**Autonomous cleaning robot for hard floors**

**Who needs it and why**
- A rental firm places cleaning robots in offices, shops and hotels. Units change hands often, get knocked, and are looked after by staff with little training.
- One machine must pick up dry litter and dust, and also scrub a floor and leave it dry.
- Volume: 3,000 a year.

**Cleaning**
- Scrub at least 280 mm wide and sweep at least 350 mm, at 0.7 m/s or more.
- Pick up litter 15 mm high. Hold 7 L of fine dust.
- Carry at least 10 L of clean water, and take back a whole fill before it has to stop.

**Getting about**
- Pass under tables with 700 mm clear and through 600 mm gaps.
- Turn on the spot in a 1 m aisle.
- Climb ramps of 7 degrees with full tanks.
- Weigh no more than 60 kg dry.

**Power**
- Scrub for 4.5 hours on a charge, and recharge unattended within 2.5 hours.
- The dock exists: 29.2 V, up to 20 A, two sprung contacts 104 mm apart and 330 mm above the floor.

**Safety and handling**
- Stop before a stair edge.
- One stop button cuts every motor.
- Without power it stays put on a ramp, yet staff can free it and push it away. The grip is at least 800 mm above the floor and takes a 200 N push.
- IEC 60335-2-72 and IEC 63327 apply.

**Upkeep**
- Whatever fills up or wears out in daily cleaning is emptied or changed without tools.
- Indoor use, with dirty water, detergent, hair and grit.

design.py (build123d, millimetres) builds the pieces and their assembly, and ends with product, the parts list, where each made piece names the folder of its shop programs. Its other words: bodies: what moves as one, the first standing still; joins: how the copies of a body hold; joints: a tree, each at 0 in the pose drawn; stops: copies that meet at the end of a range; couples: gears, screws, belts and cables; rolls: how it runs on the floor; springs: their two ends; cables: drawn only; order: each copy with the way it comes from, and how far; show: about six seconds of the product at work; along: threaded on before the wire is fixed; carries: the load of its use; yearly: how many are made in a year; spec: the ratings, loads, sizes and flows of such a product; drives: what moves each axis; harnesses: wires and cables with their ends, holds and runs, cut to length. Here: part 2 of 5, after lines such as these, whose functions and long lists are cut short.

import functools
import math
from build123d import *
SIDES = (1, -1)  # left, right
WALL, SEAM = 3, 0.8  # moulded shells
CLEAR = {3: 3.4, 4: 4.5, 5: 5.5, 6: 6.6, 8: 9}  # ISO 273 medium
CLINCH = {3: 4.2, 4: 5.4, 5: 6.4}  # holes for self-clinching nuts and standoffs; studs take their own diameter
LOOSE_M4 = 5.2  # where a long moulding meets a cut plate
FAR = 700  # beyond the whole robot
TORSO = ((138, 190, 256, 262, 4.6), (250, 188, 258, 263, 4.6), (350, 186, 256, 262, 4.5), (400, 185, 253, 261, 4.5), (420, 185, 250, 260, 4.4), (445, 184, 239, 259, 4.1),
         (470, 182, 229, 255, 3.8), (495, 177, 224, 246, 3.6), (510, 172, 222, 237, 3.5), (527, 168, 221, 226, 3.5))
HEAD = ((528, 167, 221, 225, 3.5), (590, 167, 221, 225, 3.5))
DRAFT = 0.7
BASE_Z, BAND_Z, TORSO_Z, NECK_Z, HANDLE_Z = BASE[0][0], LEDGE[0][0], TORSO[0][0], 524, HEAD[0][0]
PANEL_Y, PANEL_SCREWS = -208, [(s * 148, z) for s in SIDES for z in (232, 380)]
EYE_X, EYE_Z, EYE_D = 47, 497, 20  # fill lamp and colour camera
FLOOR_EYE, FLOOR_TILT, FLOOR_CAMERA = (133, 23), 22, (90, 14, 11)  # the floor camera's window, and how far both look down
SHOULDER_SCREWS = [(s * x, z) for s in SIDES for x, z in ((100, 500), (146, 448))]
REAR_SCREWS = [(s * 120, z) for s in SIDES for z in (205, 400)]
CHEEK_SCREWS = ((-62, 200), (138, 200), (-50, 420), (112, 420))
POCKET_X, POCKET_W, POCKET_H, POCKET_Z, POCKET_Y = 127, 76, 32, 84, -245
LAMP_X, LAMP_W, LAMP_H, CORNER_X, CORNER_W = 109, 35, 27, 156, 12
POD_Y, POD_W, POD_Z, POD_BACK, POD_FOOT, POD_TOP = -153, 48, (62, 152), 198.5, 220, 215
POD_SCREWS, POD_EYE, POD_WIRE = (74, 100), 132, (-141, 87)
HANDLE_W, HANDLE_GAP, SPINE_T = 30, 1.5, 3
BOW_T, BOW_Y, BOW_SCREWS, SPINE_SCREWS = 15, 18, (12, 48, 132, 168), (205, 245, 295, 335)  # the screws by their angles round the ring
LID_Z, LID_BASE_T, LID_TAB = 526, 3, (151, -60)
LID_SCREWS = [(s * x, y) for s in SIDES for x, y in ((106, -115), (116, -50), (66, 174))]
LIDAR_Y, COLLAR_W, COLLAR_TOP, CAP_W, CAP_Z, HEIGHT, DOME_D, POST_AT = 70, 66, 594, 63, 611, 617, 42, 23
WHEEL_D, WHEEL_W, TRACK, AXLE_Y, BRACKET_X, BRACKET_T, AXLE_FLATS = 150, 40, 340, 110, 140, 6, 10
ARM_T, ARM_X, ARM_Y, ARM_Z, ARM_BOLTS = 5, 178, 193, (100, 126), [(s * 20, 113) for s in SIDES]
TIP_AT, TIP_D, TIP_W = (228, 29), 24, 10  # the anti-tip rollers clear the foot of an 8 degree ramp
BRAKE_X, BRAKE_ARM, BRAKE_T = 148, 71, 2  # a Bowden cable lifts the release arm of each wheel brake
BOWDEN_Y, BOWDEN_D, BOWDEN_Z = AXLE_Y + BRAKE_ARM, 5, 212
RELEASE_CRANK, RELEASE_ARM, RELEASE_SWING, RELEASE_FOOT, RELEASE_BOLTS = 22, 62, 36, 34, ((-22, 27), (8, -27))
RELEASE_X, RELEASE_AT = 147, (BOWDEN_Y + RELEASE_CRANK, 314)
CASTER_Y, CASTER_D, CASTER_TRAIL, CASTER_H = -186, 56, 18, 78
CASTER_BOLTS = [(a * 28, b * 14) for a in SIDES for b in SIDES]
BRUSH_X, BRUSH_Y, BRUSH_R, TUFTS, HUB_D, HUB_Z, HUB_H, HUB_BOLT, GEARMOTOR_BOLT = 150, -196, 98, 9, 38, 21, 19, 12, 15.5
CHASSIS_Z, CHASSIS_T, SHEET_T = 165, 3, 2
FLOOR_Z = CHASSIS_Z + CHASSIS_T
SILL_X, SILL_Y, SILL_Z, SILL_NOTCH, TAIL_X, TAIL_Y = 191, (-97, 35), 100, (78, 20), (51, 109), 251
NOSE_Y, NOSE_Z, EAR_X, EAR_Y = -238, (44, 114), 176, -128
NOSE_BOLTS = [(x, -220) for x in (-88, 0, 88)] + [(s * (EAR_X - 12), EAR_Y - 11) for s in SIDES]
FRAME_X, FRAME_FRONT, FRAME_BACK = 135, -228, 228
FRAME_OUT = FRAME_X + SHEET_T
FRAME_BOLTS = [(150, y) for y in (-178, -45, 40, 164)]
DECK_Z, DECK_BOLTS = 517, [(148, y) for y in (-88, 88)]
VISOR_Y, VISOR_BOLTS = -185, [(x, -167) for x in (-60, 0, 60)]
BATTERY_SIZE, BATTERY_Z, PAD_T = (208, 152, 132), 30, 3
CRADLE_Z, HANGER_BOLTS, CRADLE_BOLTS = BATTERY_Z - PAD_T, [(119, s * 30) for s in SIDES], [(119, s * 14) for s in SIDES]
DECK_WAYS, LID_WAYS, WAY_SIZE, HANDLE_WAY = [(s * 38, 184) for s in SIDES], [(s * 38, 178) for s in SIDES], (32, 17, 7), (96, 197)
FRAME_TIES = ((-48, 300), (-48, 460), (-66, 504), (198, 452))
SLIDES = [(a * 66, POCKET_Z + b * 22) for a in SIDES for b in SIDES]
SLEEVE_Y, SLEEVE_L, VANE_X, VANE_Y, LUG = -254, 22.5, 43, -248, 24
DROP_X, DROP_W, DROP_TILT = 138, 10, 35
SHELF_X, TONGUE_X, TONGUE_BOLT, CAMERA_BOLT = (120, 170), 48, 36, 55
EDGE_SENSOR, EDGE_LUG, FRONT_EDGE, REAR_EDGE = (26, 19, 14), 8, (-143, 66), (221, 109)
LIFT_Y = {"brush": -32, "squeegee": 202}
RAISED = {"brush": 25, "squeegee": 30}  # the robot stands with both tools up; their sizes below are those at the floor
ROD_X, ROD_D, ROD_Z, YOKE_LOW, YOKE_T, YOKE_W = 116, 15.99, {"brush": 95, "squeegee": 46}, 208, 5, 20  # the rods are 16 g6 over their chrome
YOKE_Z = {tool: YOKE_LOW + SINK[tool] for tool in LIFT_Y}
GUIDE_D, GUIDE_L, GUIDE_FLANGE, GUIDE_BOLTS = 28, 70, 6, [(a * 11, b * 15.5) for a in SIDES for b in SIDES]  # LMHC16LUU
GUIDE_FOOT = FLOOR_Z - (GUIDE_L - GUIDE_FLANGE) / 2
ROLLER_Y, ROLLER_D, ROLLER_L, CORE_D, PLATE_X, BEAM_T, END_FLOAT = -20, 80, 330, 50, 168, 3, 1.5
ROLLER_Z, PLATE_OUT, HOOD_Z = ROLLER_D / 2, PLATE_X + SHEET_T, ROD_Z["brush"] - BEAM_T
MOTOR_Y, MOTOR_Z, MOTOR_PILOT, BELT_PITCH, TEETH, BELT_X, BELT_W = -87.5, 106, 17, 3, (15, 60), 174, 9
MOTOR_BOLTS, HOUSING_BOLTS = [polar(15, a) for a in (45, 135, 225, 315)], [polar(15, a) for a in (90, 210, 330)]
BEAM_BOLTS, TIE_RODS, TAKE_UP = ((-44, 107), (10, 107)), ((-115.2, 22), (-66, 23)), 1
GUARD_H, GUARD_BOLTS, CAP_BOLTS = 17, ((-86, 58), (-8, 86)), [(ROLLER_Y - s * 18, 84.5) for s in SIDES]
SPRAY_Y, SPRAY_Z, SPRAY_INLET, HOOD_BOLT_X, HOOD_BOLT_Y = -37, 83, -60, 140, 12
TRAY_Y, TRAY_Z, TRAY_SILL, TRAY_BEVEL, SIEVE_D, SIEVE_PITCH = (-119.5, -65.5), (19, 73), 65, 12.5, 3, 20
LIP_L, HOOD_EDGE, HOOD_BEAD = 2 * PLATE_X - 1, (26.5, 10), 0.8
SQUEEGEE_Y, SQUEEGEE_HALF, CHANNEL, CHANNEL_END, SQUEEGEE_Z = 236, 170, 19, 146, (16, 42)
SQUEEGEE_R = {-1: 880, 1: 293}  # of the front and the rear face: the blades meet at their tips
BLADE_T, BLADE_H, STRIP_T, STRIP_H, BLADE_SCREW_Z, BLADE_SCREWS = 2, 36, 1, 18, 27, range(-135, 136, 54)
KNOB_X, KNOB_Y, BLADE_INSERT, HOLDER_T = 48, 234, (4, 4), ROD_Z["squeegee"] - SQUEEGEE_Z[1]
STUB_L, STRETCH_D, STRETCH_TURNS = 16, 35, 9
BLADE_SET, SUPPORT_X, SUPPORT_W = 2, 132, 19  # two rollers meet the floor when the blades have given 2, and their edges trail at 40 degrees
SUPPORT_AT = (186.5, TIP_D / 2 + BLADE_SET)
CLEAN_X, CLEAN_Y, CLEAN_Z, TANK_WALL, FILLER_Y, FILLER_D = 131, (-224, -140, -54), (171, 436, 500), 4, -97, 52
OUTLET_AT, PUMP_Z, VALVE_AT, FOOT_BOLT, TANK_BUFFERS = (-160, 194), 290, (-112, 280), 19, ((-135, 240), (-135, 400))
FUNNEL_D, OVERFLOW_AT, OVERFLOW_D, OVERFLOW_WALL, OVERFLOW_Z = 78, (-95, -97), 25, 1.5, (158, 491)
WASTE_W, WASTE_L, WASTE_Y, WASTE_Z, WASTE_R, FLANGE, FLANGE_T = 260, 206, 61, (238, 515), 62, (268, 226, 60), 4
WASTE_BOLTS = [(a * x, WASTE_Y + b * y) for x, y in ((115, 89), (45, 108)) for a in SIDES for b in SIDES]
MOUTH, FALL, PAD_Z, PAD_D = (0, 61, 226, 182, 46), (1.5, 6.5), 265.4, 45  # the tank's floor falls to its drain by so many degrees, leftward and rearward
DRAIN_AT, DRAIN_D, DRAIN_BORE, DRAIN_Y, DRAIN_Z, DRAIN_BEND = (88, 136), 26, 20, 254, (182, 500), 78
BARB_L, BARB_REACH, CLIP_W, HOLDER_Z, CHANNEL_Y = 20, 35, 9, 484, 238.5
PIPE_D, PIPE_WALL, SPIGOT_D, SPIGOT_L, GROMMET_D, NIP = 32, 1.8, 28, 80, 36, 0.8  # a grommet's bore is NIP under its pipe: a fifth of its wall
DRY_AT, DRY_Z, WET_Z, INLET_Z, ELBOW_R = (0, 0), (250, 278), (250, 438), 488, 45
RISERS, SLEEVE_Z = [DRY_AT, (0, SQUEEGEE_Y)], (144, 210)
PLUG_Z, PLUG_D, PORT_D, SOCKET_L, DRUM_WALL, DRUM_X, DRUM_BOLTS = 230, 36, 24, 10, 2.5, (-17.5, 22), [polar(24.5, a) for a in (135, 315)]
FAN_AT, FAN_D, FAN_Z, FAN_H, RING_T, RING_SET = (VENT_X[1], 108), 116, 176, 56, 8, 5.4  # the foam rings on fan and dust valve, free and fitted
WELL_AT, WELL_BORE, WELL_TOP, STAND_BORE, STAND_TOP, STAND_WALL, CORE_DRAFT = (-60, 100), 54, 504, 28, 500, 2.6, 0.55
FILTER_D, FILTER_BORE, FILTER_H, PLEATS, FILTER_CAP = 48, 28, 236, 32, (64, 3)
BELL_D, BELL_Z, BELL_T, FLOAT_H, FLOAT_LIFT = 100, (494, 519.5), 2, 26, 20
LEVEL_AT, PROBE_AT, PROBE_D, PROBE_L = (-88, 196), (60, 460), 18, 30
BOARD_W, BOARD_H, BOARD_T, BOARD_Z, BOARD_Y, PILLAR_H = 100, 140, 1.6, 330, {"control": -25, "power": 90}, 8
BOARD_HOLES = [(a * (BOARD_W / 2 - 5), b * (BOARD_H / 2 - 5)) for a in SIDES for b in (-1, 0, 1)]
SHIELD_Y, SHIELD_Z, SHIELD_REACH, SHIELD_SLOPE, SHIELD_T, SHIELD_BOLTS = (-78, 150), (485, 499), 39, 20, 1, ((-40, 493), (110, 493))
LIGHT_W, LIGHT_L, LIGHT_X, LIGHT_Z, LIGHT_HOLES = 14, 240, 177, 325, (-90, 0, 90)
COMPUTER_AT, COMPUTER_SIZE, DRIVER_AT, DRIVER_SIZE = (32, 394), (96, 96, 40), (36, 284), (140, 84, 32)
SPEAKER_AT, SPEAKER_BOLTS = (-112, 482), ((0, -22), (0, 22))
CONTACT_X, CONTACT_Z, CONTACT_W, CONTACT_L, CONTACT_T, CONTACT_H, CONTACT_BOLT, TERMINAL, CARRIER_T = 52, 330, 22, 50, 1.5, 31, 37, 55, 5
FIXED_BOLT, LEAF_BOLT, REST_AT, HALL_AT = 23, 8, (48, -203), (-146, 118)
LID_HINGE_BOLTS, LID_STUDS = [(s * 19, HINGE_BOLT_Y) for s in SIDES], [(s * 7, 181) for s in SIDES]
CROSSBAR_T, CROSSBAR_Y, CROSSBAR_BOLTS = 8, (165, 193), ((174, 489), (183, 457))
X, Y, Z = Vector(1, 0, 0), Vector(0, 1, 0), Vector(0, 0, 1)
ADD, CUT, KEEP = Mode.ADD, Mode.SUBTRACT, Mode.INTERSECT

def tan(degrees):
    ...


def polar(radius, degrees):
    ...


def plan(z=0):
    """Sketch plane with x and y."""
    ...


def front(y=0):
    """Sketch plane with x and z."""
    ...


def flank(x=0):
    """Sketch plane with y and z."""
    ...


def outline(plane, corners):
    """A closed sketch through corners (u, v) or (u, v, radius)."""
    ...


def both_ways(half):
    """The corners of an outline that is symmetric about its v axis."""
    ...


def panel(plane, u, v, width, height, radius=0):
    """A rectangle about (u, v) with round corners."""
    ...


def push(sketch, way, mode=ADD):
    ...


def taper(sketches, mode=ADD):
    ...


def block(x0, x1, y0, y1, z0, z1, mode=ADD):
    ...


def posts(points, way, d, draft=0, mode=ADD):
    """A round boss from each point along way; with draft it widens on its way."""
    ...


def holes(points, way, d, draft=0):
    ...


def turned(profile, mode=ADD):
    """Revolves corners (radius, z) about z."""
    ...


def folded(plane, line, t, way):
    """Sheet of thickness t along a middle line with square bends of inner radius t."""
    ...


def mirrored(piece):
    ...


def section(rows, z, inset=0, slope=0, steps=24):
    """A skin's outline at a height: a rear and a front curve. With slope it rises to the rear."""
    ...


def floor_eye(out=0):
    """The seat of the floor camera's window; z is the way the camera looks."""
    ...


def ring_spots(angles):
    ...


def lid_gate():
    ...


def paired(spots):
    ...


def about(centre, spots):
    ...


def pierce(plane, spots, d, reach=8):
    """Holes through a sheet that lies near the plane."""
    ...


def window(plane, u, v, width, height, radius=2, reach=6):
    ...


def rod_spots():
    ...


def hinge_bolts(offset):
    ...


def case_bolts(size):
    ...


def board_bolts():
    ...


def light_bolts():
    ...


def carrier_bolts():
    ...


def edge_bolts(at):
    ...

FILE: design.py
def make_battery_hanger():
    """The same on both sides; its origin is on the floor under the middle of the battery."""
    x, low, high, end = BATTERY_SIZE[0] / 2 + 2, CRADLE_Z + SHEET_T / 2, CHASSIS_Z - SHEET_T / 2, HANGER_BOLTS[0][0] + 9
    with BuildPart() as hanger:
        folded(front(-40), [(end, low), (x, low), (x, high), (end, high)], SHEET_T, Y * 80)
        push(outline(flank(), both_ways([(24, 0), (24, low + 12), (40, high - 12), (40, FAR)])), X * FAR, KEEP)
        pierce(plan(high), HANGER_BOLTS, CLEAR[5])
        pierce(plan(low), CRADLE_BOLTS, CLINCH[5])
    return hanger.part


def make_battery_cradle():
    """Four screws from below free it, and it comes down with the battery, whose plug lies behind the left side shell."""
    low, y, end = CRADLE_Z - SHEET_T / 2, BATTERY_SIZE[1] / 2 + 2, CRADLE_BOLTS[0][0] + 9
    with BuildPart() as cradle:
        folded(flank(-100), [(-y, low + 22), (-y, low), (y, low), (y, low + 22)], SHEET_T, X * 200)
        push(outline(plan(CRADLE_Z), both_ways([(100, -50), (end, -24, 5), (end, 24, 5), (100, 50)])), -Z * SHEET_T)
        pierce(plan(low), paired(CRADLE_BOLTS), CLEAR[5])
        pierce(plan(low), [(0, s * 66) for s in SIDES], 8)  # drains
    return cradle.part


def nose_bolts():
    """x and z of the screws that hold lamps, drop and range sensors and bumper switches on the nose bracket."""
    return paired([(x, POCKET_Z + s * LUG) for x in (LAMP_X, DROP_X, CORNER_X) for s in SIDES] + [(LUG, POCKET_Z), (VANE_X, POCKET_Z + 16)])


def gearmotor_bolts():
    return paired([(BRUSH_X, BRUSH_Y + s * GEARMOTOR_BOLT) for s in SIDES])


def make_nose_bracket():
    t, (z0, z1), wall = SHEET_T, NOSE_Z, front(NOSE_Y)
    y, shelf = NOSE_Y + t / 2, plan(z0)
    edge = [(52, 64, 6), (60, z0 + 6, 2), (EAR_X - 6, z0 + 6), (EAR_X - 6, z1), (100, z1, 8), (100, CHASSIS_Z - 10)]
    with BuildPart() as nose:
        push(outline(wall, both_ways(edge)), Y * t)
        folded(flank(-100), [(y, CHASSIS_Z - 20), (y, CHASSIS_Z - t / 2), (NOSE_Y + 27, CHASSIS_Z - t / 2)], t, X * 200)
        for s in SIDES:
            x = s * (EAR_X - t / 2)
            folded(flank(s * SHELF_X[0]), [(y, z0 + 12), (y, z0 + t / 2), (BRUSH_Y + 24, z0 + t / 2)], t, X * s * (SHELF_X[1] - SHELF_X[0]))
            folded(plan(POD_Z[0]), [(x - s * 20, y), (x, y), (x, EAR_Y)], t, Z * (z1 - POD_Z[0]))
            folded(front(EAR_Y), [(x, z1 - 10), (x, CHASSIS_Z - t / 2), (x - s * 22, CHASSIS_Z - t / 2)], t, -Y * 22)  # braces the nose against a knock
            push(outline(flank(x - t / 2), [(EAR_Y - 36, z1), (EAR_Y - 22, z1), (EAR_Y - 22, CHASSIS_Z - 12)]), X * t)
            pierce(flank(x), [(POD_Y, z) for z in POD_SCREWS], CLEAR[4])
            pierce(flank(x), [POD_WIRE], 12)
            pierce(flank(x), edge_bolts(FRONT_EDGE), CLEAR[3])
            for u, width, height in ((LAMP_X, LAMP_W + 2, LAMP_H + 2), (DROP_X, DROP_W + 1, LAMP_H), (CORNER_X, CORNER_W + 1, LAMP_H), (VANE_X, 10, 13)):
                window(wall, s * u, POCKET_Z, width, height, 1)
        window(wall, 0, POCKET_Z, LAMP_H, CORNER_W + 1, 1)
        pierce(wall, nose_bolts(), CLEAR[3])
        pierce(wall, SLIDES, 10)
        pierce(shelf, gearmotor_bolts(), CLEAR[3])
        pierce(shelf, paired([(BRUSH_X, BRUSH_Y)]), 12.3)
        pierce(plan(CHASSIS_Z), NOSE_BOLTS, CLEAR[5])
    return nose.part


def side_frame(more):
    """A left side frame, with more holes by their diameters. Studs and standoffs leave its inner face flush for the tanks."""
    t, web = SHEET_T, flank(FRAME_X)
    x, y, nose = FRAME_X + t / 2, FRAME_BACK - 6, PANEL_Y + 6
    edge = [(nose, FLOOR_Z + 6), (y, FLOOR_Z + 6), (y, 420, 10), (203, 470, 30), (168, DECK_Z - 6, 10), (-138, DECK_Z - 6, 5), (-138, 432, 10), (nose, 432, 20),
            (nose, 352, 3), (-y, 352, 3), (-y, 260, 3), (nose, 260, 3)]
    with BuildPart() as frame:
        push(outline(web, edge), X * t)
        folded(front(-190), [(x, FLOOR_Z + 20), (x, FLOOR_Z + t / 2), (x + 22, FLOOR_Z + t / 2)], t, Y * 388)
        folded(front(-100), [(x, DECK_Z - 20), (x, DECK_Z - t / 2), (x + 19, DECK_Z - t / 2)], t, Y * 200)
        for end, z, height, leg in ((FRAME_FRONT + t / 2, 266, 80, -26), (FRAME_BACK - t / 2, FLOOR_Z + 18, 228, -26), *((PANEL_Y + t / 2, z - 14, 28, 21) for _, z in PANEL_SCREWS[:2])):
            folded(plan(z), [(x, end * 0.9), (x, end), (x + leg, end)], t, Z * height)
        pierce(plan(FLOOR_Z), FRAME_BOLTS, CLEAR[5])
        pierce(plan(FLOOR_Z), [(BRAKE_X, BOWDEN_Y)], 7.5)
        pierce(plan(DECK_Z), DECK_BOLTS, CLINCH[4])
        pierce(front(PANEL_Y), PANEL_SCREWS[:2], LOOSE_M4)
        pierce(front(FRAME_BACK), REAR_SCREWS[:2] + carrier_bolts(), CLINCH[4])
        window(web, 54, 207, 144, 50, 12)
        window(web, 178, 212, 48, 56, 12)
        window(web, 182, 400, 40, 90, 12)
        pierce(web, light_bolts() + about(SPEAKER_AT, SPEAKER_BOLTS), 3)
        pierce(web, CHEEK_SCREWS, 4)
        pierce(web, FRAME_TIES, CLEAR[4])
        pierce(web, CROSSBAR_BOLTS, CLEAR[6])
        for d, spots in more.items():
            pierce(web, spots, d)
    return frame.part


def water_bolts():
    return [(y + s * FOOT_BOLT, z) for y, z in ((OUTLET_AT[0], PUMP_Z), VALVE_AT) for s in SIDES]


def make_left_side_frame():
    return side_frame({CLINCH[3]: board_bolts(), 3: SHIELD_BOLTS, 4: water_bolts(), 22: [OUTLET_AT, LEVEL_AT], PROBE_D + 0.4: [PROBE_AT]})


def unit_bolts():
    return about(COMPUTER_AT, case_bolts(COMPUTER_SIZE)) + about(DRIVER_AT, case_bolts(DRIVER_SIZE)) + about(RELEASE_AT, RELEASE_BOLTS)


def make_right_side_frame():
    return mirrored(side_frame({4: unit_bolts()}))


def make_drip_shield():
    """A roof over both boards: what drips from the deck's edge falls clear of their parts and sockets."""
    t, (y0, y1), (knee, top), x = SHIELD_T, SHIELD_Y, SHIELD_Z, FRAME_OUT
    eave = (x + SHIELD_REACH, knee - SHIELD_REACH * tan(SHIELD_SLOPE))
    upper = about(eave, [polar(t, 90 - SHIELD_SLOPE)])[0]
    roof = Plane((x, 0, knee), x_dir=(1, 0, -tan(SHIELD_SLOPE)), z_dir=(tan(SHIELD_SLOPE), 0, 1))
    with BuildPart() as shield:
        push(outline(front(y0), [(x, top), (x, knee, 2.5 * t), eave, upper, (x + t, knee + t * tan(45 - SHIELD_SLOPE / 2), 1.5 * t), (x + t, top)]), Y * (y1 - y0))
        push([outline(roof.offset(-t), [(22, y), (52, y), (52, y + s * 30)]) for y, s in zip(SHIELD_Y, SIDES)], roof.z_dir * 3 * t, CUT)
        pierce(flank(x), SHIELD_BOLTS, CLEAR[3], 2 * t)
    return shield.part


def make_top_deck():
    top = plan(DECK_Z)
    with BuildPart() as deck:
        push(Pos(0, 0, DECK_Z - NECK_Z) * section(TORSO, NECK_Z, WALL + 1), Z * SHEET_T)
        window(top, *MOUTH)
        for spot in DECK_WAYS:
            window(top, *spot, *WAY_SIZE)
        pierce(top, [(0, FILLER_Y)], FUNNEL_D)
        pierce(top, [HANDLE_WAY], 12)
        pierce(top, paired(DECK_BOLTS) + VISOR_BOLTS + LID_HINGE_BOLTS, CLEAR[4])
        pierce(top, hinge_bolts(FIXED_BOLT), CLEAR[6])
        pierce(top, WASTE_BOLTS, CLINCH[3])
        pierce(top, [HALL_AT], 8.4)
    return deck.part


def camera_seat():
    """The back of the floor camera."""
    back = floor_eye(-1.5 - FLOOR_CAMERA[2])
    return back.shift_origin(back.origin - back.y_dir * 2)


def make_camera_bracket():
    """Two tongues are bent forward out of its wall, and their ends inward on the slant of the floor camera."""
    t, wall, seat = SHEET_T, front(VISOR_Y), camera_seat()
    y, slant, (z0, z1) = VISOR_Y + t / 2, Plane(seat.origin, x_dir=X, z_dir=seat.y_dir), (468, 483)
    with BuildPart() as bracket:
        push(outline(wall, both_ways([(TONGUE_X - 6, 505, 4), (TONGUE_X - 6, z1 + 3, 1), (TONGUE_X + 6, z1 + 3, 1), (TONGUE_X + 6, 440, 4), (154, 440, 4), (154, 456, 4), (112, 476, 10), (112, DECK_Z - 8)])), Y * t)
        folded(flank(-90), [(y, DECK_Z - 10), (y, DECK_Z - t / 2), (VISOR_Y + 26, DECK_Z - t / 2)], t, X * 180)
        for s in SIDES:
            x = s * TONGUE_X
            folded(plan(z0), [(x + s * 8, y), (x, y), (x, y - 5)], t, Z * (z1 - z0))
            folded(slant.offset(-8), [(s * (TONGUE_BOLT - 5), t / 2), (x, t / 2), (x, 5)], t, slant.z_dir * 12)
            push(outline(flank(x - t / 2), [(y - 5, z0), (y - 5, z1), *(tuple(slant.from_local_coords((0, 5, up)))[1:] for up in (4, -8))]), X * t)
        pierce(wall, SHOULDER_SCREWS, CLEAR[4])
        pierce(wall, paired([(CAMERA_BOLT, EYE_Z)]), CLEAR[3])
        pierce(seat, paired([(TONGUE_BOLT, -2)]), CLEAR[3])
        pierce(plan(DECK_Z), VISOR_BOLTS, CLINCH[4])
    return bracket.part


def make_handle_spine():
    with BuildPart() as spine:
        push(section(HEAD, HANDLE_Z, WALL + 0.8), Z * SPINE_T)
        push(section(HEAD, HANDLE_Z, HANDLE_W - WALL - 0.5), Z * SPINE_T, CUT)
        pierce(plan(HANDLE_Z), ring_spots(BOW_SCREWS + SPINE_SCREWS), LOOSE_M4)
        pierce(plan(HANDLE_Z), hinge_bolts(LEAF_BOLT), CLEAR[6])
        pierce(plan(HANDLE_Z), [HANDLE_WAY], 12)
    return spine.part


def make_handle_bow():
    """Lies in the rear half of the ring and leads a push of 200 N on the grip, 88 N m, into the hinges."""
    under = plan(HANDLE_Z + SPINE_T)
    with BuildPart() as bar:
        push(section(HEAD, HANDLE_Z + SPINE_T, 5.8), Z * BOW_T)
        push(section(HEAD, HANDLE_Z + SPINE_T, HANDLE_W - WALL - 0.8), Z * BOW_T, CUT)
        block(-FAR, FAR, BOW_Y, FAR, 0, FAR, KEEP)
        pierce(under, ring_spots(BOW_SCREWS), LOOSE_M4, BOW_T)
        pierce(under, hinge_bolts(LEAF_BOLT), 6, BOW_T)  # M6
        pierce(under, [HANDLE_WAY], CLEAR[6], BOW_T)
    return bar.part


def make_hinge_crossbar():
    """Carries the hinges under the top deck, and leads their moment into the side frames."""
    t, (y0, y1), top = CROSSBAR_T, CROSSBAR_Y, plan(DECK_Z)
    x, z = FRAME_X - t / 2, DECK_Z - t / 2
    with BuildPart() as bar:
        push(outline(top, both_ways([(58, 194, 8), (90, 177, 8), (116, y0), (116, 203, 4), (88, 218, 20), (48, 224, 20)])), -Z * t)
        for s in SIDES:
            folded(front(y0), [(s * 116, z), (s * x, z), (s * x, CROSSBAR_BOLTS[1][1] - 9)], t, Y * (y1 - y0))
            pierce(flank(s * x), CROSSBAR_BOLTS, 6)  # M6
        pierce(top, hinge_bolts(FIXED_BOLT), CLEAR[6])
        pierce(top, LID_HINGE_BOLTS, 4)  # M4
        pierce(top, [HANDLE_WAY], 12)
    return bar.part


def make_lid_base():
    """Its two tabs lie under the handle, which holds the lid shut when it is locked down, and stops it when both are up."""
    under = plan(LID_Z - LID_BASE_T)
    with BuildPart() as base:
        push(section(HEAD, LID_Z - LID_BASE_T, HANDLE_W + HANDLE_GAP), Z * LID_BASE_T)
        push(panel(under, 0, LID_TAB[1], 2 * LID_TAB[0] + 16, 30, 6), Z * LID_BASE_T)
        for spot in LID_WAYS:
            window(under, *spot, *WAY_SIZE)
        window(under, lid_gate().X, lid_gate().Y, 8, 8)  # clears the lid's gate mark
        pierce(under, LID_SCREWS, LOOSE_M4)
        pierce(under, LID_STUDS, CLEAR[4])
        pierce(under, lidar_bolts(), CLEAR[3])
    return base.part


def lidar_bolts():
    return [(a * 19, LIDAR_Y + b * 19) for a in SIDES for b in SIDES]


def make_contact_carrier():
    reach = REAR_SCREWS[0][0] - CONTACT_X
    with BuildPart() as carrier:
        push(panel(plan(), 0, 0, reach + 26, 2 * CONTACT_BOLT + 20, 5), Z * CARRIER_T)
        pierce(plan(), [(a * reach / 2, b * CONTACT_BOLT) for a in SIDES for b in SIDES], CLEAR[4])
    return carrier.part


def make_charging_contact():
    low, high, y, end = CONTACT_T / 2, CONTACT_H - CONTACT_T / 2, (CONTACT_L - CONTACT_T) / 2, CONTACT_BOLT + 8
    with BuildPart() as contact:
        folded(flank(-CONTACT_W / 2), [(-TERMINAL - 7, low), (-y, low), (-y, high), (y, high), (y, low), (end, low)], CONTACT_T, X * CONTACT_W)
        pierce(plan(), [(0, CONTACT_BOLT), (0, -CONTACT_BOLT), (0, -TERMINAL)], CLEAR[4])  # the cable's ring bears on the copper alone
    return contact.part


def make_foam_pad():
    """Drawn free; the battery and the clean tank squeeze it."""
    with BuildPart() as pad:
        push(panel(plan(), 0, 0, 120, 120, 6), Z * (PAD_T + 1))
        pierce(plan(), [(0, 0)], 32)
    return pad.part


def frame_gasket(outer, inner, t, spots=()):
    """outer, inner: width, length and corner radius."""
    with BuildPart() as gasket:
        push(panel(plan(), 0, 0, *outer), Z * t)
        window(plan(), 0, 0, *inner, 2 * t)
        if spots:
            pierce(plan(), spots, CLEAR[4])
    return gasket.part


def make_tank_gasket():
    """Drawn free; the tank's screws bottom on their standoffs when it is 2 thick."""
    return frame_gasket(FLANGE, (WASTE_W - 2 * WALL, WASTE_L - 2 * WALL, WASTE_R - WALL), 3, about((0, -WASTE_Y), WASTE_BOLTS))


def make_lid_gasket():
    """Soft foam, drawn free; the lid on its rests squeezes it to 4."""
    width, length, radius = MOUTH[2:]
    return frame_gasket((width + 20, length + 20, radius + 10), MOUTH[2:], 6)


def make_fan_gasket():
    """Drawn free; the foot of the filter well squeezes it by a third."""
    return make_tube(74, 48, RING_T)


def make_riser_gasket():
    """Drawn free; it is squeezed by a third between the dust valve and the tank."""
    return make_tube(PAD_D - 1, PIPE_D - NIP, RING_T)


def make_board(width, length, spots):
    with BuildPart() as board:
        push(panel(plan(), 0, 0, width, length, 2), Z * BOARD_T)
        pierce(plan(), spots, 3.2)
    return board.part


def make_control_board():
    return make_board(BOARD_W, BOARD_H, tuple(BOARD_HOLES))


def make_power_board():
    return make_board(BOARD_W, BOARD_H, tuple(BOARD_HOLES))


def make_light_board():
    return make_board(LIGHT_W, LIGHT_L, tuple((0, v) for v in LIGHT_HOLES))


# ---------------------------------------------------------------- turned pieces: steps of (diameter, length) from z = 0

ROD_L = {tool: YOKE_Z[tool] + YOKE_T - ROD_Z[tool] for tool in LIFT_Y}
BUMPER_SLEEVE = ((13, 2), (7.5, SLEEVE_L - 2))  # loose in its bush, so that a corner of the bumper can give alone
JOURNAL = 8.005  # k5
DRIVE_SHAFT = ((12, 22), (JOURNAL, 30))
IDLER_STUB = ((12, 22), (JOURNAL, 7))
BEARING_HOUSING = ((38, 16),)
BRUSH_HUB = ((HUB_D, HUB_H),)
PLUG_L, PLUG_PLAY = 39, 0.2

PLUG_ENDS = (PLUG_D - PLUG_PLAY + 2 * PLUG_L * tan(CORE_DRAFT), PLUG_D - PLUG_PLAY)  # a valve's plug has the taper of its bore
GLAND_D, GLAND_Z, TANG = 33.3, (4.8, 7.5), (4, 3.5)  # the groove takes an O-ring 32 x 2; width and depth of the slot for the actuator's shaft
BEARING_D, BEARING_W, BEARING_RELIEF = 22, 7, 18  # 608
EDGE, TAP_DEPTH, ROD_TAP, DOG_AT, FLAT_AT, FLAT_L, SET_SCREW_AT, SLEEVE_BORE, TIE_ROD_D = 0.4, 10, 16, 11, 3.5, 11, 15, 4.2, 8


def stepped(steps):
    """A shaft of steps that rise from z = 0, with both ends chamfered."""
    profile, z = [(0, 0), (steps[0][0] / 2 - EDGE, 0)], 0
    for d, length in steps:
        profile += [(d / 2, z or EDGE), (d / 2, z + length)]
        z += length
    turned([*profile[:-1], (d / 2, z - EDGE), (d / 2 - EDGE, z), (0, z)])
    return z


def tap_ends(length, d=4, drill=3.3, depth=TAP_DEPTH):
    """A thread in both ends of a rod, with the tap drill running on."""
    for z, way in ((0, Z), (length, -Z)):
        holes([(0, 0, z)], way * depth, d)
        holes([(0, 0, z)], way * (depth + 2.3), drill)


def make_guide_rod(tool="brush"):
    with BuildPart() as rod:
        tap_ends(stepped(((ROD_D, ROD_L[tool]),)), 6, 5, ROD_TAP)
    return rod.part


def make_squeegee_rod():
    return make_guide_rod("squeegee")


def make_tie_rod(length):
    with BuildPart() as rod:
        posts([(0, 0, 0)], Z * length, TIE_ROD_D)
        tap_ends(length)
    return rod.part


def make_tray_rail():
    return make_tie_rod(2 * PLATE_X)


def make_frame_tie():
    return make_tie_rod(2 * FRAME_X)


def make_bumper_sleeve():
    with BuildPart() as sleeve:
        holes([(0, 0, 0)], Z * stepped(BUMPER_SLEEVE), SLEEVE_BORE)
    return sleeve.part


def make_drive_shaft():
    with BuildPart() as shaft:
        length = stepped(DRIVE_SHAFT)
        holes([(-8, 0, DOG_AT)], X * 16, 4)
        block(FLAT_AT, 8, -8, 8, length - FLAT_L, length, CUT)
    return shaft.part


def make_idler_stub():
    with BuildPart() as stub:
        stepped(IDLER_STUB)
    return stub.part


def make_bearing_housing():
    with BuildPart() as housing:
        length = stepped(BEARING_HOUSING)
        holes([(0, 0, 0)], Z * length, BEARING_RELIEF)
        holes([(0, 0, length)], -Z * 2 * BEARING_W, BEARING_D)
        holes([(x, y, 0) for x, y in HOUSING_BOLTS], Z * length, 2.5)
        holes([(x, y, length) for x, y in HOUSING_BOLTS], -Z * 8, 3)
    return housing.part


def make_brush_hub():
    with BuildPart() as hub:
        stepped(BRUSH_HUB)
        holes([(0, 0, 0)], Z * HUB_H, 6)
        holes([(0, s * HUB_BOLT, 0) for s in SIDES], Z * TAP_DEPTH, 4)
        holes([(0, 0, SET_SCREW_AT)], X * HUB_D, 4)
    return hub.part


def make_suction_valve_plug():
    large, small = (d / 2 for d in PLUG_ENDS)
    with BuildPart() as plug:
        turned([(0, 0), (large - EDGE, 0), (large, EDGE), (small, PLUG_L - EDGE), (small - EDGE, PLUG_L), (0, PLUG_L)])
        turned([(r, z) for r, ends in ((GLAND_D / 2, GLAND_Z), (PLUG_D, GLAND_Z[::-1])) for z in ends], CUT)
        pierce(front(), [(0, DRUM_X[1] - PLUG_PLAY)], PORT_D, PLUG_D)
        block(-PLUG_D, PLUG_D, -TANG[0] / 2, TANG[0] / 2, 0, TANG[1], CUT)
    return plug.part


# ---------------------------------------------------------------- lifts, brush deck and squeegee

# The brush deck bears on the floor by its own 37 N. The squeegee weighs 14 N and its two springs add 13; the blades take 14, and the rollers the rest with the suction
FLOAT_SPRING = {"wire": 1.2, "outer": 20, "active_coils": 17, "free_length": 130, "fitted_length": GUIDE_FOOT - ROD_Z["squeegee"] - RAISED["squeegee"]}
BUMPER_SPRING = {"wire": 0.8, "outer": 11, "active_coils": 4, "free_length": 18, "fitted_length": NOSE_Y - 1 - SLEEVE_Y - BUMPER_SLEEVE[0][1]}


def make_tube(outside, bore, length):
    with BuildPart() as tube:
        turned([(bore / 2, 0), (outside / 2, 0), (outside / 2, length), (bore / 2, length)])
    return tube.part


def coil(spring):
    return make_tube(spring["outer"], spring["outer"] - 2 * spring["wire"], spring["fitted_length"])


def make_float_spring():
    return coil(FLOAT_SPRING)


def make_bumper_spring():
    return coil(BUMPER_SPRING)


def make_lift_yoke():
    """It lifts the rods by their head washers, and leaves them free to rise."""
    with BuildPart() as yoke:
        push(panel(plan(), 0, 0, 2 * ROD_X, YOKE_W), Z * YOKE_T)
        posts([(s * ROD_X, 0, 0) for s in SIDES], Z * YOKE_T, GUIDE_D)
        pierce(plan(), paired([(ROD_X, 0)]), 17)
        pierce(plan(), [(0, 0)], CLEAR[6])
    return yoke.part


def make_deck_beam():
    x, z = PLATE_X - BEAM_T / 2, HOOD_Z + BEAM_T / 2
    with BuildPart() as beam:
        folded(front(-62), [(-x, z + 21), (-x, z), (x, z), (x, z + 21)], BEAM_T, Y * 86)
        pierce(plan(z), rod_spots()[:2], 6.2)
        pierce(plan(z), paired([(HOOD_BOLT_X, SPRAY_Y)]), CLEAR[4])
        pierce(plan(z), paired([(HOOD_BOLT_X, HOOD_BOLT_Y)]), CLINCH[4])
        pierce(plan(z), [DRY_AT], SPIGOT_D + 2)
        pierce(plan(z), [(SPRAY_INLET, SPRAY_Y)], 9)
        pierce(flank(), BEAM_BOLTS, CLINCH[4], FAR)
    return beam.part


def deck_plate(crown):
    """What both end plates of the brush deck share; they are drawn flat, in y and z."""
    push(outline(plan(), [(-60, 9, 4), (28, 9, 2), (28, 114, 6), *crown, (-125, 15.5, 6)]), Z * SHEET_T)
    pierce(plan(), BEAM_BOLTS + TIE_RODS, CLEAR[4])


def make_drive_plate():
    """The motor slides in slots to tension the belt."""
    slope = math.degrees(math.atan2(ROLLER_Z - MOTOR_Z, ROLLER_Y - MOTOR_Y))
    with BuildSketch() as slots, Locations((MOTOR_Y, MOTOR_Z)):
        SlotCenterToCenter(2 * TAKE_UP, MOTOR_PILOT + 0.4, slope)
        with Locations(MOTOR_BOLTS):
            SlotCenterToCenter(2 * TAKE_UP, CLEAR[3], slope)
    with BuildPart() as plate:
        deck_plate([(-56, 114, 6), (-68, 126, 6), (-108, 126, 10), (-125, 96, 16)])
        pierce(plan(), [(ROLLER_Y, ROLLER_Z)], BEARING_RELIEF)
        push(slots.sketch, Z * SHEET_T, CUT)
        pierce(plan(), about((ROLLER_Y, ROLLER_Z), HOUSING_BOLTS), CLEAR[3])
        pierce(plan(), GUARD_BOLTS, 4)
    return plate.part


def make_idle_plate():
    half = (TRAY_Y[1] - TRAY_Y[0]) / 2 + 0.4
    with BuildPart() as plate:
        deck_plate([(-62, 114, 6), (-74, 78, 6), (-125, 78, 6)])
        pierce(plan(), [(ROLLER_Y, ROLLER_Z)], ROLLER_D + 2)
        window(plan(), ROLLER_Y, 10, 66, 20, 1)
        push(outline(plan(), about((sum(TRAY_Y) / 2, TRAY_Z[0]), both_ways([(half - TRAY_BEVEL - 0.9, -0.4), (half, TRAY_BEVEL + 0.4), (half, TRAY_Z[1] - TRAY_Z[0] + 0.6)]))), Z * SHEET_T, CUT)
        window(plan(), sum(TRAY_Y) / 2, TRAY_Z[0], 6, 2, 0.5)  # passes the tray's gate mark
        pierce(plan(), CAP_BOLTS, CLINCH[4])
    return plate.part


def spigot(x, y, z, length):
    posts([(x, y, z)], Z * length, SPIGOT_D, -0.55)
    holes([(x, y, z - WALL)], Z * (length + WALL), SPIGOT_D - 3.6, -0.55)


def make_brush_hood():
    """Its roof dips to the roller, and turns what the bristles lift forward over the tray's sill."""
    roof, (y, z) = TRAY_Z[1] + 5, HOOD_EDGE
    over = [(-125, 22), (-124, roof, 5), (-82, 84), (-67.5, 90.5, 5), (-48.5, 77.5), (-46.5, 77.5), (-46, HOOD_Z, 3.5), (24, HOOD_Z, 5), (y + WALL / 2 - 0.1, z + 2.4), (y + WALL / 2 + HOOD_BEAD - 0.1, z + 2), (y + WALL / 2 + HOOD_BEAD, z)]
    under = [(y - WALL / 2, z), (21, HOOD_Z - WALL, 2), (-43.1, HOOD_Z - WALL, 0.6), (-43.5, 74.5, 2), (-49.4, 74.5, 2), (-67.8, 87.1, 2), (-81.2, 81.1), (-121, roof - 2.6, 2), (-122, 22)]
    with BuildPart() as hood:
        push(outline(flank(-PLATE_X), over + under), X * 2 * PLATE_X)
        push(outline(front(-FAR), both_ways([(PLATE_X - 0.1, 0), (PLATE_X - 1.3, 100)])), Y * 2 * FAR, KEEP)
        spigot(*DRY_AT, HOOD_Z, SPIGOT_L)  # slides in its riser as the deck lifts
        pierce(plan(HOOD_Z), paired([(HOOD_BOLT_X, SPRAY_Y), (HOOD_BOLT_X, HOOD_BOLT_Y)]), CLEAR[4])
        pierce(plan(HOOD_Z), rod_spots()[:2], 12.5)
        pierce(plan(HOOD_Z), [(SPRAY_INLET, SPRAY_Y)], 9)
    return hood.part


def make_debris_tray():
    """0.7 L up to its sill. It rides on its bevels between the rails, so that litter 17 high passes under it; the roller carries that up the rear wall and over the sill.
    Water runs out through its floor, ahead of the roller. A tab on the right end pulls it out, and the shut door keeps it in."""
    (y0, y1), (z0, z1), t = TRAY_Y, TRAY_Z, 1.6

    def level(z, inset, bevel=0):
        inset += (z1 - z) * tan(DRAFT)
        return panel(plan(z), -3, (y0 + y1) / 2, 2 * PLATE_X + 6 - 2 * inset, y1 - y0 - 2 * (inset + bevel), 5 - inset)
    with BuildPart() as tray:
        taper([level(z0, 0, TRAY_BEVEL), level(z0 + TRAY_BEVEL, 0), level(z1, 0)])
        push(outline(plan(z1), [(-PLATE_X - 2, y0 + 7), (-PLATE_X - 2, y1 - 7), (-PLATE_X - 19, y1 - 11, 5), (-PLATE_X - 19, y0 + 11, 5)]), -Z * 2)
        taper([level(z0 + t, t, TRAY_BEVEL - 1), level(z0 + t + TRAY_BEVEL - 1, t), level(z1, t)], CUT)
        push(outline(front(y1 - 4), both_ways([(PLATE_X - 9, TRAY_SILL, 4), (PLATE_X - 8, z1 + 1)])), Y * 8, CUT)
        pierce(plan(z0), paired([(SIEVE_PITCH * (k + 0.5), (y0 + y1) / 2 + s * 7) for k in range(8) for s in SIDES]), SIEVE_D, 2 * t)
    return tray.part


def make_sweeping_lip():
    """The ramp up which the roller throws dirt. It is pushed on the rear rail and leans on the tray; its thin flap trails, and bends up over litter. z runs along it."""
    brim, (y, z) = (TRAY_Y[1] - 0.4, TRAY_Z[0] + 15), TIE_RODS[1]
    with BuildPart() as lip:
        push(outline(plan(), [(y + 5, z), (brim[0] + 2, brim[1] + 1), brim, (y, z)]), Z * LIP_L)
        push(outline(plan(), [(y + 1, z), (y + 12, 1.5), (y + 13.2, 2), (y + 2.8, z)]), Z * LIP_L)
        posts([(y, z, 0)], Z * LIP_L, 12)
        holes([(y, z, 0)], Z * LIP_L, 0.95 * TIE_ROD_D)
    return lip.part


def make_hood_seal():
    """Snaps over the bead on the hood's rear edge and closes the gap to the floor, so that the air comes in under the sweeping lip; z runs along it."""
    half, tip = WALL / 2, 0.3 - HOOD_EDGE[1]
    hook = [(3.6, -1.5), (3.6, 7), (half + HOOD_BEAD, 7), (half - 0.1, 5), (half - 0.1, 2.5), (half + HOOD_BEAD, 2.1), (half + HOOD_BEAD, 0)]
    with BuildPart() as seal:
        push(outline(plan(), [(-0.8, -1.5), (-0.5, tip), (0.5, tip), (0.8, -1.5), *hook, (-half, 0), (-half, 7), (-3, 7), (-3, -1.5)]), Z * LIP_L)
    return seal.part


def make_end_seal():
    with BuildPart() as seal:
        push(panel(plan(), 0, 9.3, 64, 18, 2), Z)
    return seal.part


def belt_run(plane, small, large):
    """The outline round both pulleys, at those radii."""
    a, b = Vector(MOTOR_Y, MOTOR_Z), Vector(ROLLER_Y, ROLLER_Z)
    way = (b - a).normalized()
    wrap = 90 + math.degrees(math.asin((large - small) / (b - a).length))
    upper, lower = (way.rotate(Axis.Z, s * wrap) for s in SIDES)
    with BuildSketch() as sketch:
        with BuildLine():
            ThreePointArc(a + upper * small, a - way * small, a + lower * small)
            Line(a + lower * small, b + lower * large)
            ThreePointArc(b + lower * large, b + way * large, b + upper * large)
            Line(b + upper * large, a + upper * small)
        make_face()
    return plane * sketch.face()


def make_belt_guard():
    with BuildPart() as guard:
        taper([belt_run(plan(), 22, 34), belt_run(plan(GUARD_H), 13, 33.6)])
        posts([(y, z, 0) for y, z in GUARD_BOLTS], Z * WALL, 32)
        taper([belt_run(plan(), 19.7, 32), belt_run(plan(GUARD_H - 2), 11.8, 31.6)], CUT)
        pierce(plan(), GUARD_BOLTS, CLEAR[4])
    return guard.part


def make_roller_cap():
    """Closes the roller's way out and carries its idle bearing; z points into the deck."""
    ears = about((-ROLLER_Y, -ROLLER_Z), CAP_BOLTS)
    with BuildPart() as cap:
        push(outline(plan(), both_ways([(34, -30, 4), (44, -12, 10), (44, 18, 10), (30, ears[0][1] + 8, 8)])), -Z * WALL)
        posts([(0, 0, 0)], Z * (BEARING_W + 3), BEARING_D + 5.5, -1)
        holes([(0, 0, 3)], Z * BEARING_W, BEARING_D + 0.3, DRAFT)
        posts([(*polar(BEARING_D / 2 + 0.85, 45 * k + 20), 3) for k in range(8)], Z * (BEARING_W - 1), 2)  # crush ribs
        holes([(0, 0, 0)], Z * 3, BEARING_RELIEF)
        taper([panel(plan(-WALL), 0, 8, 2.4, 60), panel(plan(-13), 0, 8, 2, 50)])  # grip rib
        pierce(plan(), ears, CLEAR[4])
    return cap.part


def bow_spot(side, x, out, z):
    """A point that lies out from the squeegee's front (-1) or rear (1) face at x, and the way that is outward there."""
    r = SQUEEGEE_R[side]
    way = Vector(x, math.sqrt(r * r - x * x)) / r
    return Vector(0, side * CHANNEL - r, z) + way * (r + side * out), way * side


def bow(z, half, *edges):
    """The face between two arcs of the squeegee, each given by its side and how far out it lies."""
    with BuildSketch(plan(z)) as sketch:
        with BuildLine():
            a, b = (ThreePointArc(*(bow_spot(side, x, out, 0)[0] for x in (-half, 0, half))) for side, out in edges)
            Line(a @ 0, b @ 0)
            Line(a @ 1, b @ 1)
        make_face()
    return sketch.sketch.face()


def blade_holes(side, d):
    for x in BLADE_SCREWS:
        spot, way = bow_spot(side, x, 5, BLADE_SCREW_Z)
        holes([spot], -way * 10, d)


def make_squeegee_body(drilled=True):
    """A crescent; beyond the suction channel a thin fin roofs the gap between the blades."""
    def crescent(z, half, inset):
        inset += (z - z0) * tan(DRAFT)
        return bow(z, half - (z - z0) * tan(2 * DRAFT), *((s, -inset) for s in SIDES))
    (z0, z1), seats = SQUEEGEE_Z, [(s * KNOB_X, KNOB_Y - SQUEEGEE_Y, SQUEEGEE_Z[1]) for s in SIDES]
    with BuildPart() as body:
        taper([crescent(z, SQUEEGEE_HALF - 3, 0) for z in SQUEEGEE_Z])
        push(outline(front(-FAR), both_ways([(FAR, 0), (FAR, z0 + WALL), (CHANNEL_END + WALL, z0 + WALL, 2), (CHANNEL_END + WALL - 0.4, z1 + 1)])), Y * 2 * FAR, KEEP)
        taper([crescent(z, CHANNEL_END, BLADE_INSERT[1]) for z in (z0, z1 - WALL)], CUT)
        posts(seats, -Z * 10, 11, -1)
        holes(seats, -Z * 10, 6.08, -0.55)
        spigot(0, 0, z1, STUB_L)
        for side in SIDES * drilled:
            blade_holes(side, BLADE_INSERT[0])
    return body.part


BLADE_NOTCHES, NOTCH_W, NOTCH_H, STRIP_HALF = range(-135, 136, 45), 6, 8, SQUEEGEE_HALF - 2


def make_blade(side):
    with BuildPart() as blade:
        push(bow(0, SQUEEGEE_HALF, (side, 0), (side, BLADE_T)), Z * BLADE_H)
        blade_holes(side, CLEAR[3])
        for x in BLADE_NOTCHES if side < 0 else ():
            spot, way = bow_spot(side, x, 0, 0)
            window(Plane(spot, x_dir=Z, z_dir=way), 0, 0, 2 * NOTCH_H, NOTCH_W, 0)
    return blade.part


def make_front_blade():
    return make_blade(-1)


def make_rear_blade():
    return make_blade(1)


def make_clamp_strip(side):
    with BuildPart() as strip:
        push(bow(BLADE_SCREW_Z - STRIP_H / 2, STRIP_HALF, (side, BLADE_T), (side, BLADE_T + STRIP_T)), Z * STRIP_H)
        blade_holes(side, CLEAR[3])
    return strip.part


def make_front_clamp_strip():
    return make_clamp_strip(-1)


def make_rear_clamp_strip():
    return make_clamp_strip(1)


def make_squeegee_carrier():
    """Its slots are open to the rear: the squeegee slides out when its knobs are eased, and breaks away if it snags. Two legs carry the rollers that set its height."""
    y, under, t = LIFT_Y["squeegee"], plan(SQUEEGEE_Z[1]), HOLDER_T
    x, z, side, toe = SUPPORT_X + t / 2, SQUEEGEE_Z[1] + t / 2, SUPPORT_X - t, SUPPORT_AT[0] - SUPPORT_W / 2
    edge = [(side - 20, y - 11, 3), (side - 20, toe, 4), (side, toe), (side, y + 11, 6), (82, TAIL_Y + 1, 6), (20, TAIL_Y + 1, 4), (20, y + 14, 12)]
    with BuildPart() as carrier:
        push(outline(under, both_ways(edge)), Z * t)
        pierce(under, rod_spots()[2:], 6.2)
        for s in SIDES:
            folded(front(toe), [(s * (side - 4), z), (s * x, z), (s * x, SUPPORT_AT[1] - 7.5)], t, Y * SUPPORT_W)
            pierce(flank(s * x), [SUPPORT_AT], 6)  # M6
            window(under, s * KNOB_X, TAIL_Y, CLEAR[5], 2 * (TAIL_Y - KNOB_Y) + CLEAR[5], 2.5)
    return carrier.part


# ---------------------------------------------------------------- tanks and pipes

FILLER_TOP, FILLER_BORE, THROAT_D, OUTLET_D, OVERFLOW_HOLE, HOSE_D = 510, 44, 40, 20, 30, 38


def clean_tank_body(inset=0):
    """The space that the clean tank takes, or with inset the 11.8 L inside it."""
    (y0, y1, y2), (z0, z1, z2), r = CLEAN_Y, CLEAN_Z, 14 - inset
    side = [(y0 + inset, z0 + inset, r), (y2 - inset, z0 + inset, r), (y2 - inset, z2 - inset, r), (y1 + inset, z2 - inset, r), (y1 + inset, z1 - inset, 14 + inset), (y0 + inset, z1 - inset, r)]
    with BuildPart() as body:
        push(outline(flank(inset - CLEAN_X), side), X * 2 * (CLEAN_X - inset))
        fillet(body.faces().filter_by(Axis.X).edges(), 10 - inset)
        posts([(0, FILLER_Y, z2 - 10)], Z * (FILLER_TOP - z2 + 10 - inset), FILLER_D - 2 * inset)
        fillet(body.edges().filter_by(GeomType.CIRCLE).sort_by(Axis.Z)[-2], 2 + inset)
    return body.part


def make_clean_tank():
    with BuildPart() as tank:
        add(clean_tank_body())
        add(clean_tank_body(TANK_WALL), mode=CUT)
        holes([(0, FILLER_Y, FILLER_TOP)], -Z * 2 * TANK_WALL, FILLER_BORE)
        holes([(CLEAN_X, *OUTLET_AT)], -X * 2 * TANK_WALL, OUTLET_D)
        holes([(*OVERFLOW_AT, CLEAN_Z[0])], Z * 2 * TANK_WALL, OVERFLOW_HOLE)
    return tank.part


def make_filler_funnel():
    """Bonded under the deck, so that what is spilt inside the deck's rim runs into the tank; its origin is the top of the neck."""
    r, top, neck, throat = FUNNEL_D / 2, DECK_Z - FILLER_TOP, FILLER_BORE / 2, THROAT_D / 2
    return make_round((r + 5, top), (r + 4.9, top - 2), (r + 1.5, top - 3.2), (neck + 3, 0), (neck + 0.4, 0), (neck + 0.3, -7), (throat - 0.1, -7), (throat, 2.4), (neck + 3, 2.4), (r - 0.5, top - 1.2), (r, top))


def waste_floor():
    return Plane((*DRAIN_AT, WASTE_Z[0]), x_dir=(1, 0, -tan(FALL[0])), z_dir=(tan(FALL[0]), tan(FALL[1]), 1))


def waste_rim(inset):
    return panel(plan(WASTE_Z[1]), 0, WASTE_Y, WASTE_W - 2 * inset, WASTE_L - 2 * inset, WASTE_R - inset)


def well_d(z):
    """The outside of the filter well at a height."""
    return WELL_BORE + 2 * STAND_WALL + 2 * (WELL_TOP - z) * tan(CORE_DRAFT)


def make_waste_tank(ports=True):
    """11 L to the brim and 8.8 L to the level probe; it hangs under the top deck by its flange, and bears the fan's full 15 kPa.
    The dust standpipe and the filter well are moulded with its floor, so the drain spigot is the only opening under water.
    Their rims lie 40 and 44 above the probe and 26 and 30 above the float's level; a stop on an 8 degree ramp lifts the water there by 22."""
    def tub(inset):
        with BuildPart() as solid:
            extrude(waste_rim(inset), amount=z0 - z1 - 8, taper=DRAFT)
            split(bisect_by=waste_floor().offset(inset))
            fillet(solid.faces().sort_by(Axis.Z)[0].edges(), 7 - inset)
            holes([(*DRY_AT, PAD_Z + inset)], -Z * 18, PAD_D + 1.6 * inset, 12)
        return solid.part
    z0, z1 = WASTE_Z
    outside, inside, foot = tub(0), tub(WALL), FAN_Z + FAN_H + RING_SET
    pipes = ((DRY_AT, STAND_BORE, STAND_TOP, PAD_Z), (WELL_AT, WELL_BORE, WELL_TOP, foot))
    with BuildPart() as towers:
        for at, bore, top, low in pipes:
            posts([(*at, top)], Z * (low - top), bore + 2 * STAND_WALL, CORE_DRAFT)
        split(bisect_by=waste_floor().offset(WALL / 2))
    with BuildPart() as tank:
        add(outside)
        push(panel(plan(z1), 0, WASTE_Y, *FLANGE), -Z * FLANGE_T)
        posts([(*DRAIN_AT, z0 - BARB_L)], Z * (BARB_L + 2), DRAIN_BORE + 0.4, DRAFT)
        posts([(*WELL_AT, foot)], Z * BARB_L, well_d(foot), DRAFT)
        add(inside, mode=CUT)
        add(towers.part)
        for at, bore, top, low in pipes:
            holes([(*at, top)], Z * (low - top), bore, CORE_DRAFT)
        holes([(*DRAIN_AT, z0 - BARB_L + WALL)], Z * (BARB_L + 4), DRAIN_BORE - 5, DRAFT)
        pierce(plan(z1), WASTE_BOLTS, CLINCH[3] + 1, FLANGE_T)
        if ports:
            pierce(front(WASTE_Y + WASTE_L / 2), [(0, INLET_Z)], HOSE_D - 1)
            holes([(*DRAIN_AT, z0 - BARB_L)], Z * WALL, DRAIN_BORE - 5)
    return tank.part


def make_separator_bell():
    """Keeps spray out of the filter well. Its ribs sit on the filter's cap and grip it, and its rim is the float's seat."""
    r, h, t, grip, seat = BELL_D / 2, BELL_Z[1] - BELL_Z[0], BELL_T, FILTER_CAP[0] / 2 - 0.04, WELL_TOP + FILTER_CAP[1] - BELL_Z[0]

    def rib(z, inner):
        return panel(plan(z), (inner + r - t / 2) / 2, 0, r - t / 2 - inner, 1.2 + 2 * z * tan(CORE_DRAFT))
    with BuildPart() as web:
        taper([rib(4, grip + 0.1), rib(seat, grip)])
        taper([rib(seat, grip - 6), rib(h - t / 2, grip - 16)])
    with BuildPart() as bell:
        turned([(0, h), (r - 0.4, h, 4), (r, 0), (r - t, 0), (r - t - 0.4, h - t, 2), (0, h - t)])
        with PolarLocations(0, 6):
            add(web.part)
    return bell.part


def make_shut_off_float():
    """A ring, open below, that rides on the filter well. It draws 6, and has shut the bell when the water stands 14 above the level probe."""
    r, bore, h, t = BELL_D / 2 + 0.5, WELL_BORE / 2 + STAND_WALL + 0.8, FLOAT_H, 2
    return make_round((bore, 0), (bore + t, 0), (bore + t + 0.25, h - t), (r - t - 0.25, h - t), (r - t, 0), (r, 0), (r - 0.25, h), (bore + 0.25, h))


def make_pipe(ends):
    return make_tube(PIPE_D, PIPE_D - 2 * PIPE_WALL, ends[1] - ends[0])


def make_dust_riser():
    return make_pipe(DRY_Z)


def make_water_riser():
    return make_pipe(WET_Z)


def make_riser_sleeve():
    return make_pipe(SLEEVE_Z)


def valve_outside():
    """The body of a suction valve without its bores, about the middle of the plug; the ports lie along z and the actuator along x."""
    (floor, face), wall, reach = DRUM_X, DRUM_WALL, PLUG_Z - SLEEVE_Z[1] + SOCKET_L
    with BuildSketch(flank()) as lugs:
        SlotCenterPoint((0, 0), DRUM_BOLTS[0], 7)
    with BuildPart() as body:
        for x in (floor - wall, face):
            posts(O, X * x, PLUG_D + 2 * wall + 0.6, -CORE_DRAFT)
        posts([(0, 0, -reach)], Z * 2 * reach, PIPE_D + 2 * wall)
        extrude(lugs.sketch, amount=face, taper=CORE_DRAFT)
    return body.part


def valve_core():
    """The plug's bore and the pilots of the actuator's screws."""
    floor, face = DRUM_X
    with BuildPart() as core:
        posts([(floor, 0, 0)], X * (face - floor), PLUG_D, CORE_DRAFT)
        posts([(face, y, z) for y, z in DRUM_BOLTS], -X * 12, 2.5, -CORE_DRAFT)
    return core.part


def valve_port(side):
    """A port, flared to the pipe's bore, with the socket in which 32 mm PVC pipe is cemented; 10 deep is ample for 15 kPa."""
    seat, neck = PLUG_Z - SLEEVE_Z[1], 14
    profile = [(0, PORT_D / 2), (PORT_D / 2, PORT_D / 2), (PORT_D / 2 + 0.05, neck), (PIPE_D / 2 - PIPE_WALL, seat), (PIPE_D / 2 + 0.03, seat), (PIPE_D / 2 + 0.15, seat + SOCKET_L), (0, seat + SOCKET_L)]
    return make_round(*((r, side * z) for r, z in profile))


def make_suction_valve():
    """A plug valve; two screws free actuator and plug for cleaning."""
    outside, bores = valve_outside(), [valve_core(), *(valve_port(s) for s in SIDES)]
    with BuildPart() as valve:
        add(outside)
        for bore in bores:
            add(bore, mode=CUT)
    return valve.part


def make_overflow_pipe():
    """An overfilled clean tank spills through it onto the floor."""
    return make_tube(OVERFLOW_D, OVERFLOW_D - 2 * OVERFLOW_WALL, OVERFLOW_Z[1] - OVERFLOW_Z[0])



O = [(0, 0, 0)]
GEARMOTOR_L, MOTOR_L, MOTOR_FLAT = 56, 95, 2
CUFF_BORE = 0.95 * PIPE_D  # of soft fittings, before they go on a pipe


def make_round(*profile):
    with BuildPart() as piece:
        turned(list(profile))
    return piece.part


def make_box(width, length, height, radius=2):
    with BuildPart() as piece:
        push(panel(plan(), 0, 0, width, length, radius), Z * height)
    return piece.part


AXLE_SEAT = BRACKET_X + BRACKET_T - TRACK / 2
AXLE_END = AXLE_SEAT - 13


def make_hub_stator():
    with BuildPart() as stator:
        turned([(0, 16), (6, 16), (6, 12), (52, 12), (52, -14), (9, -14), (9, AXLE_SEAT), (6, AXLE_SEAT), (6, AXLE_END), (0, AXLE_END)])
        for s in SIDES:
            block(s * AXLE_FLATS / 2, s * 7, -7, 7, AXLE_END, AXLE_SEAT, CUT)
        add(make_hub_brake(), mode=CUT)
    return stator.part


def make_hub_brake():
    return make_round((22, -14), (52, -14), (52, -5), (22, -5))


def make_brake_arm():
    with BuildPart() as arm:
        posts(O, Z * BRAKE_T, 30)
        push(panel(plan(), BRAKE_ARM / 2, 0, BRAKE_ARM + 10, 10, 4), Z * BRAKE_T)
        pierce(plan(), [(0, 0)], 18.1)
        pierce(plan(), [(BRAKE_ARM, 0)], 4)
    return arm.part


def make_release_housing():
    """About the lever's pin; it stands on the frame toward -z, and both cables leave its foot."""
    middle = FRAME_OUT - RELEASE_X
    with BuildPart() as housing:
        push(panel(plan(), -8, 0, 48, 2 * RELEASE_FOOT, 4), -Z * 3)
        push(outline(plan(), [(12, 18, 4), (-32, 18, 4), (-32, -RELEASE_FOOT, 4), (-12, -RELEASE_FOOT, 2), (-12, -18), (12, -18, 4)]), Z * 2 * middle)
        block(-29, 12, -15, 15, middle - 2.1, middle + 2.1, CUT)
        posts(O, Z * 2 * middle, 6)
        holes([(-RELEASE_CRANK, -RELEASE_FOOT, middle + s * 4) for s in SIDES], Y * 10, BOWDEN_D + 0.2)
        pierce(plan(), RELEASE_BOLTS, CLEAR[4])
    return housing.part


def make_release_lever():
    with BuildPart() as lever:
        push(outline(plan(-2), [(-RELEASE_CRANK - 4, -5, 4), (0, -8, 8), (RELEASE_ARM - 4, -4), (RELEASE_ARM - 4, 4), (0, 8, 8), (-RELEASE_CRANK - 4, 5, 4)]), Z * 4)
        push(panel(plan(-4.5), RELEASE_ARM - 10, 0, 20, 11, 4), Z * 9)
        pierce(plan(), [(0, 0)], 6.06)
    return lever.part


def make_cable_adjuster():
    with BuildPart() as adjuster:
        push(hexagon(0, 10), Z * 3)
        posts([(0, 0, -12)], Z * 12, 6)
        posts(O, Z * 9, 8)
        holes([(0, 0, 3)], Z * 6, BOWDEN_D + 0.2)
        pierce(plan(), [(0, 0)], 2.4, 12)
    return adjuster.part


def make_hub_rotor():
    with BuildPart() as rotor:
        turned([(0, 19), (24, 19), (27, 17), (52, 17), (55, 19), (61, 19), (61, -19), (9.03, -19), (9.03, -14.2), (52.5, -14.2), (52.5, 12.2), (6.03, 12.2), (6.03, 16.2), (0, 16.2)])
        posts([(*polar(44, 60 * k), 17) for k in range(6)], Z * 1.8, 6)
    return rotor.part


def make_tyre():
    return make_round((61, -WHEEL_W / 2), (WHEEL_D / 2, -WHEEL_W / 2, 6), (WHEEL_D / 2, WHEEL_W / 2, 6), (61, WHEEL_W / 2))


def make_caster_plate():
    with BuildPart() as plate:
        push(panel(plan(CASTER_H), 0, 0, 70, 42, 5), -Z * 3)
        turned([(0, CASTER_H), (22, CASTER_H), (22, 69), (5, 69), (5, 62.9), (9, 62.9), (9, 60), (0, 60)])
        pierce(plan(CASTER_H), CASTER_BOLTS, CLEAR[5])
    return plate.part


def make_caster_fork():
    leg = [(-16, 65), (CASTER_TRAIL - 6, 18, 6), (CASTER_TRAIL + 10, 18, 6), (16, 65)]
    with BuildPart() as fork:
        turned([(5.04, 63), (24, 63), (24, 68.95), (5.04, 68.95)])
        for s in SIDES:
            push(outline(flank(s * 12.2), leg), X * s * 4)
            posts([(s * 34.2, CASTER_TRAIL, CASTER_D / 2)], X * s * 2, 13)
        posts([(-35, CASTER_TRAIL, CASTER_D / 2)], X * 70, 8)
    return fork.part


def make_caster_wheel(d, width):
    return make_round((4.04, -width / 2), (d / 2, -width / 2, 5), (d / 2, width / 2, 5), (4.04, width / 2))


def make_tip_stud():
    return make_round((0, -ARM_T), (3, -ARM_T), (3, 0), (6, 0), (6, 1), (4, 1), (4, TIP_W - 1), (6, TIP_W - 1), (6, TIP_W + 1), (0, TIP_W + 1))


def make_tip_roller():
    return make_round((4.04, 1.1), (TIP_D / 2, 1.1, 2), (TIP_D / 2, TIP_W + 1, 2), (6.5, TIP_W + 1), (6.5, TIP_W - 1.1), (4.04, TIP_W - 1.1))


def make_gearmotor():
    with BuildPart() as motor:
        turned([(3.03, -2), (6, -2), (6, 0), (18.5, 0), (18.5, 24), (16.5, 24), (16.5, GEARMOTOR_L, 2), (0, GEARMOTOR_L), (0, 14.1), (10.2, 14.1), (10.2, 7.9), (3.03, 7.9)])
        holes([(0, s * GEARMOTOR_BOLT, 0) for s in SIDES], Z * 6, 3)
    return motor.part
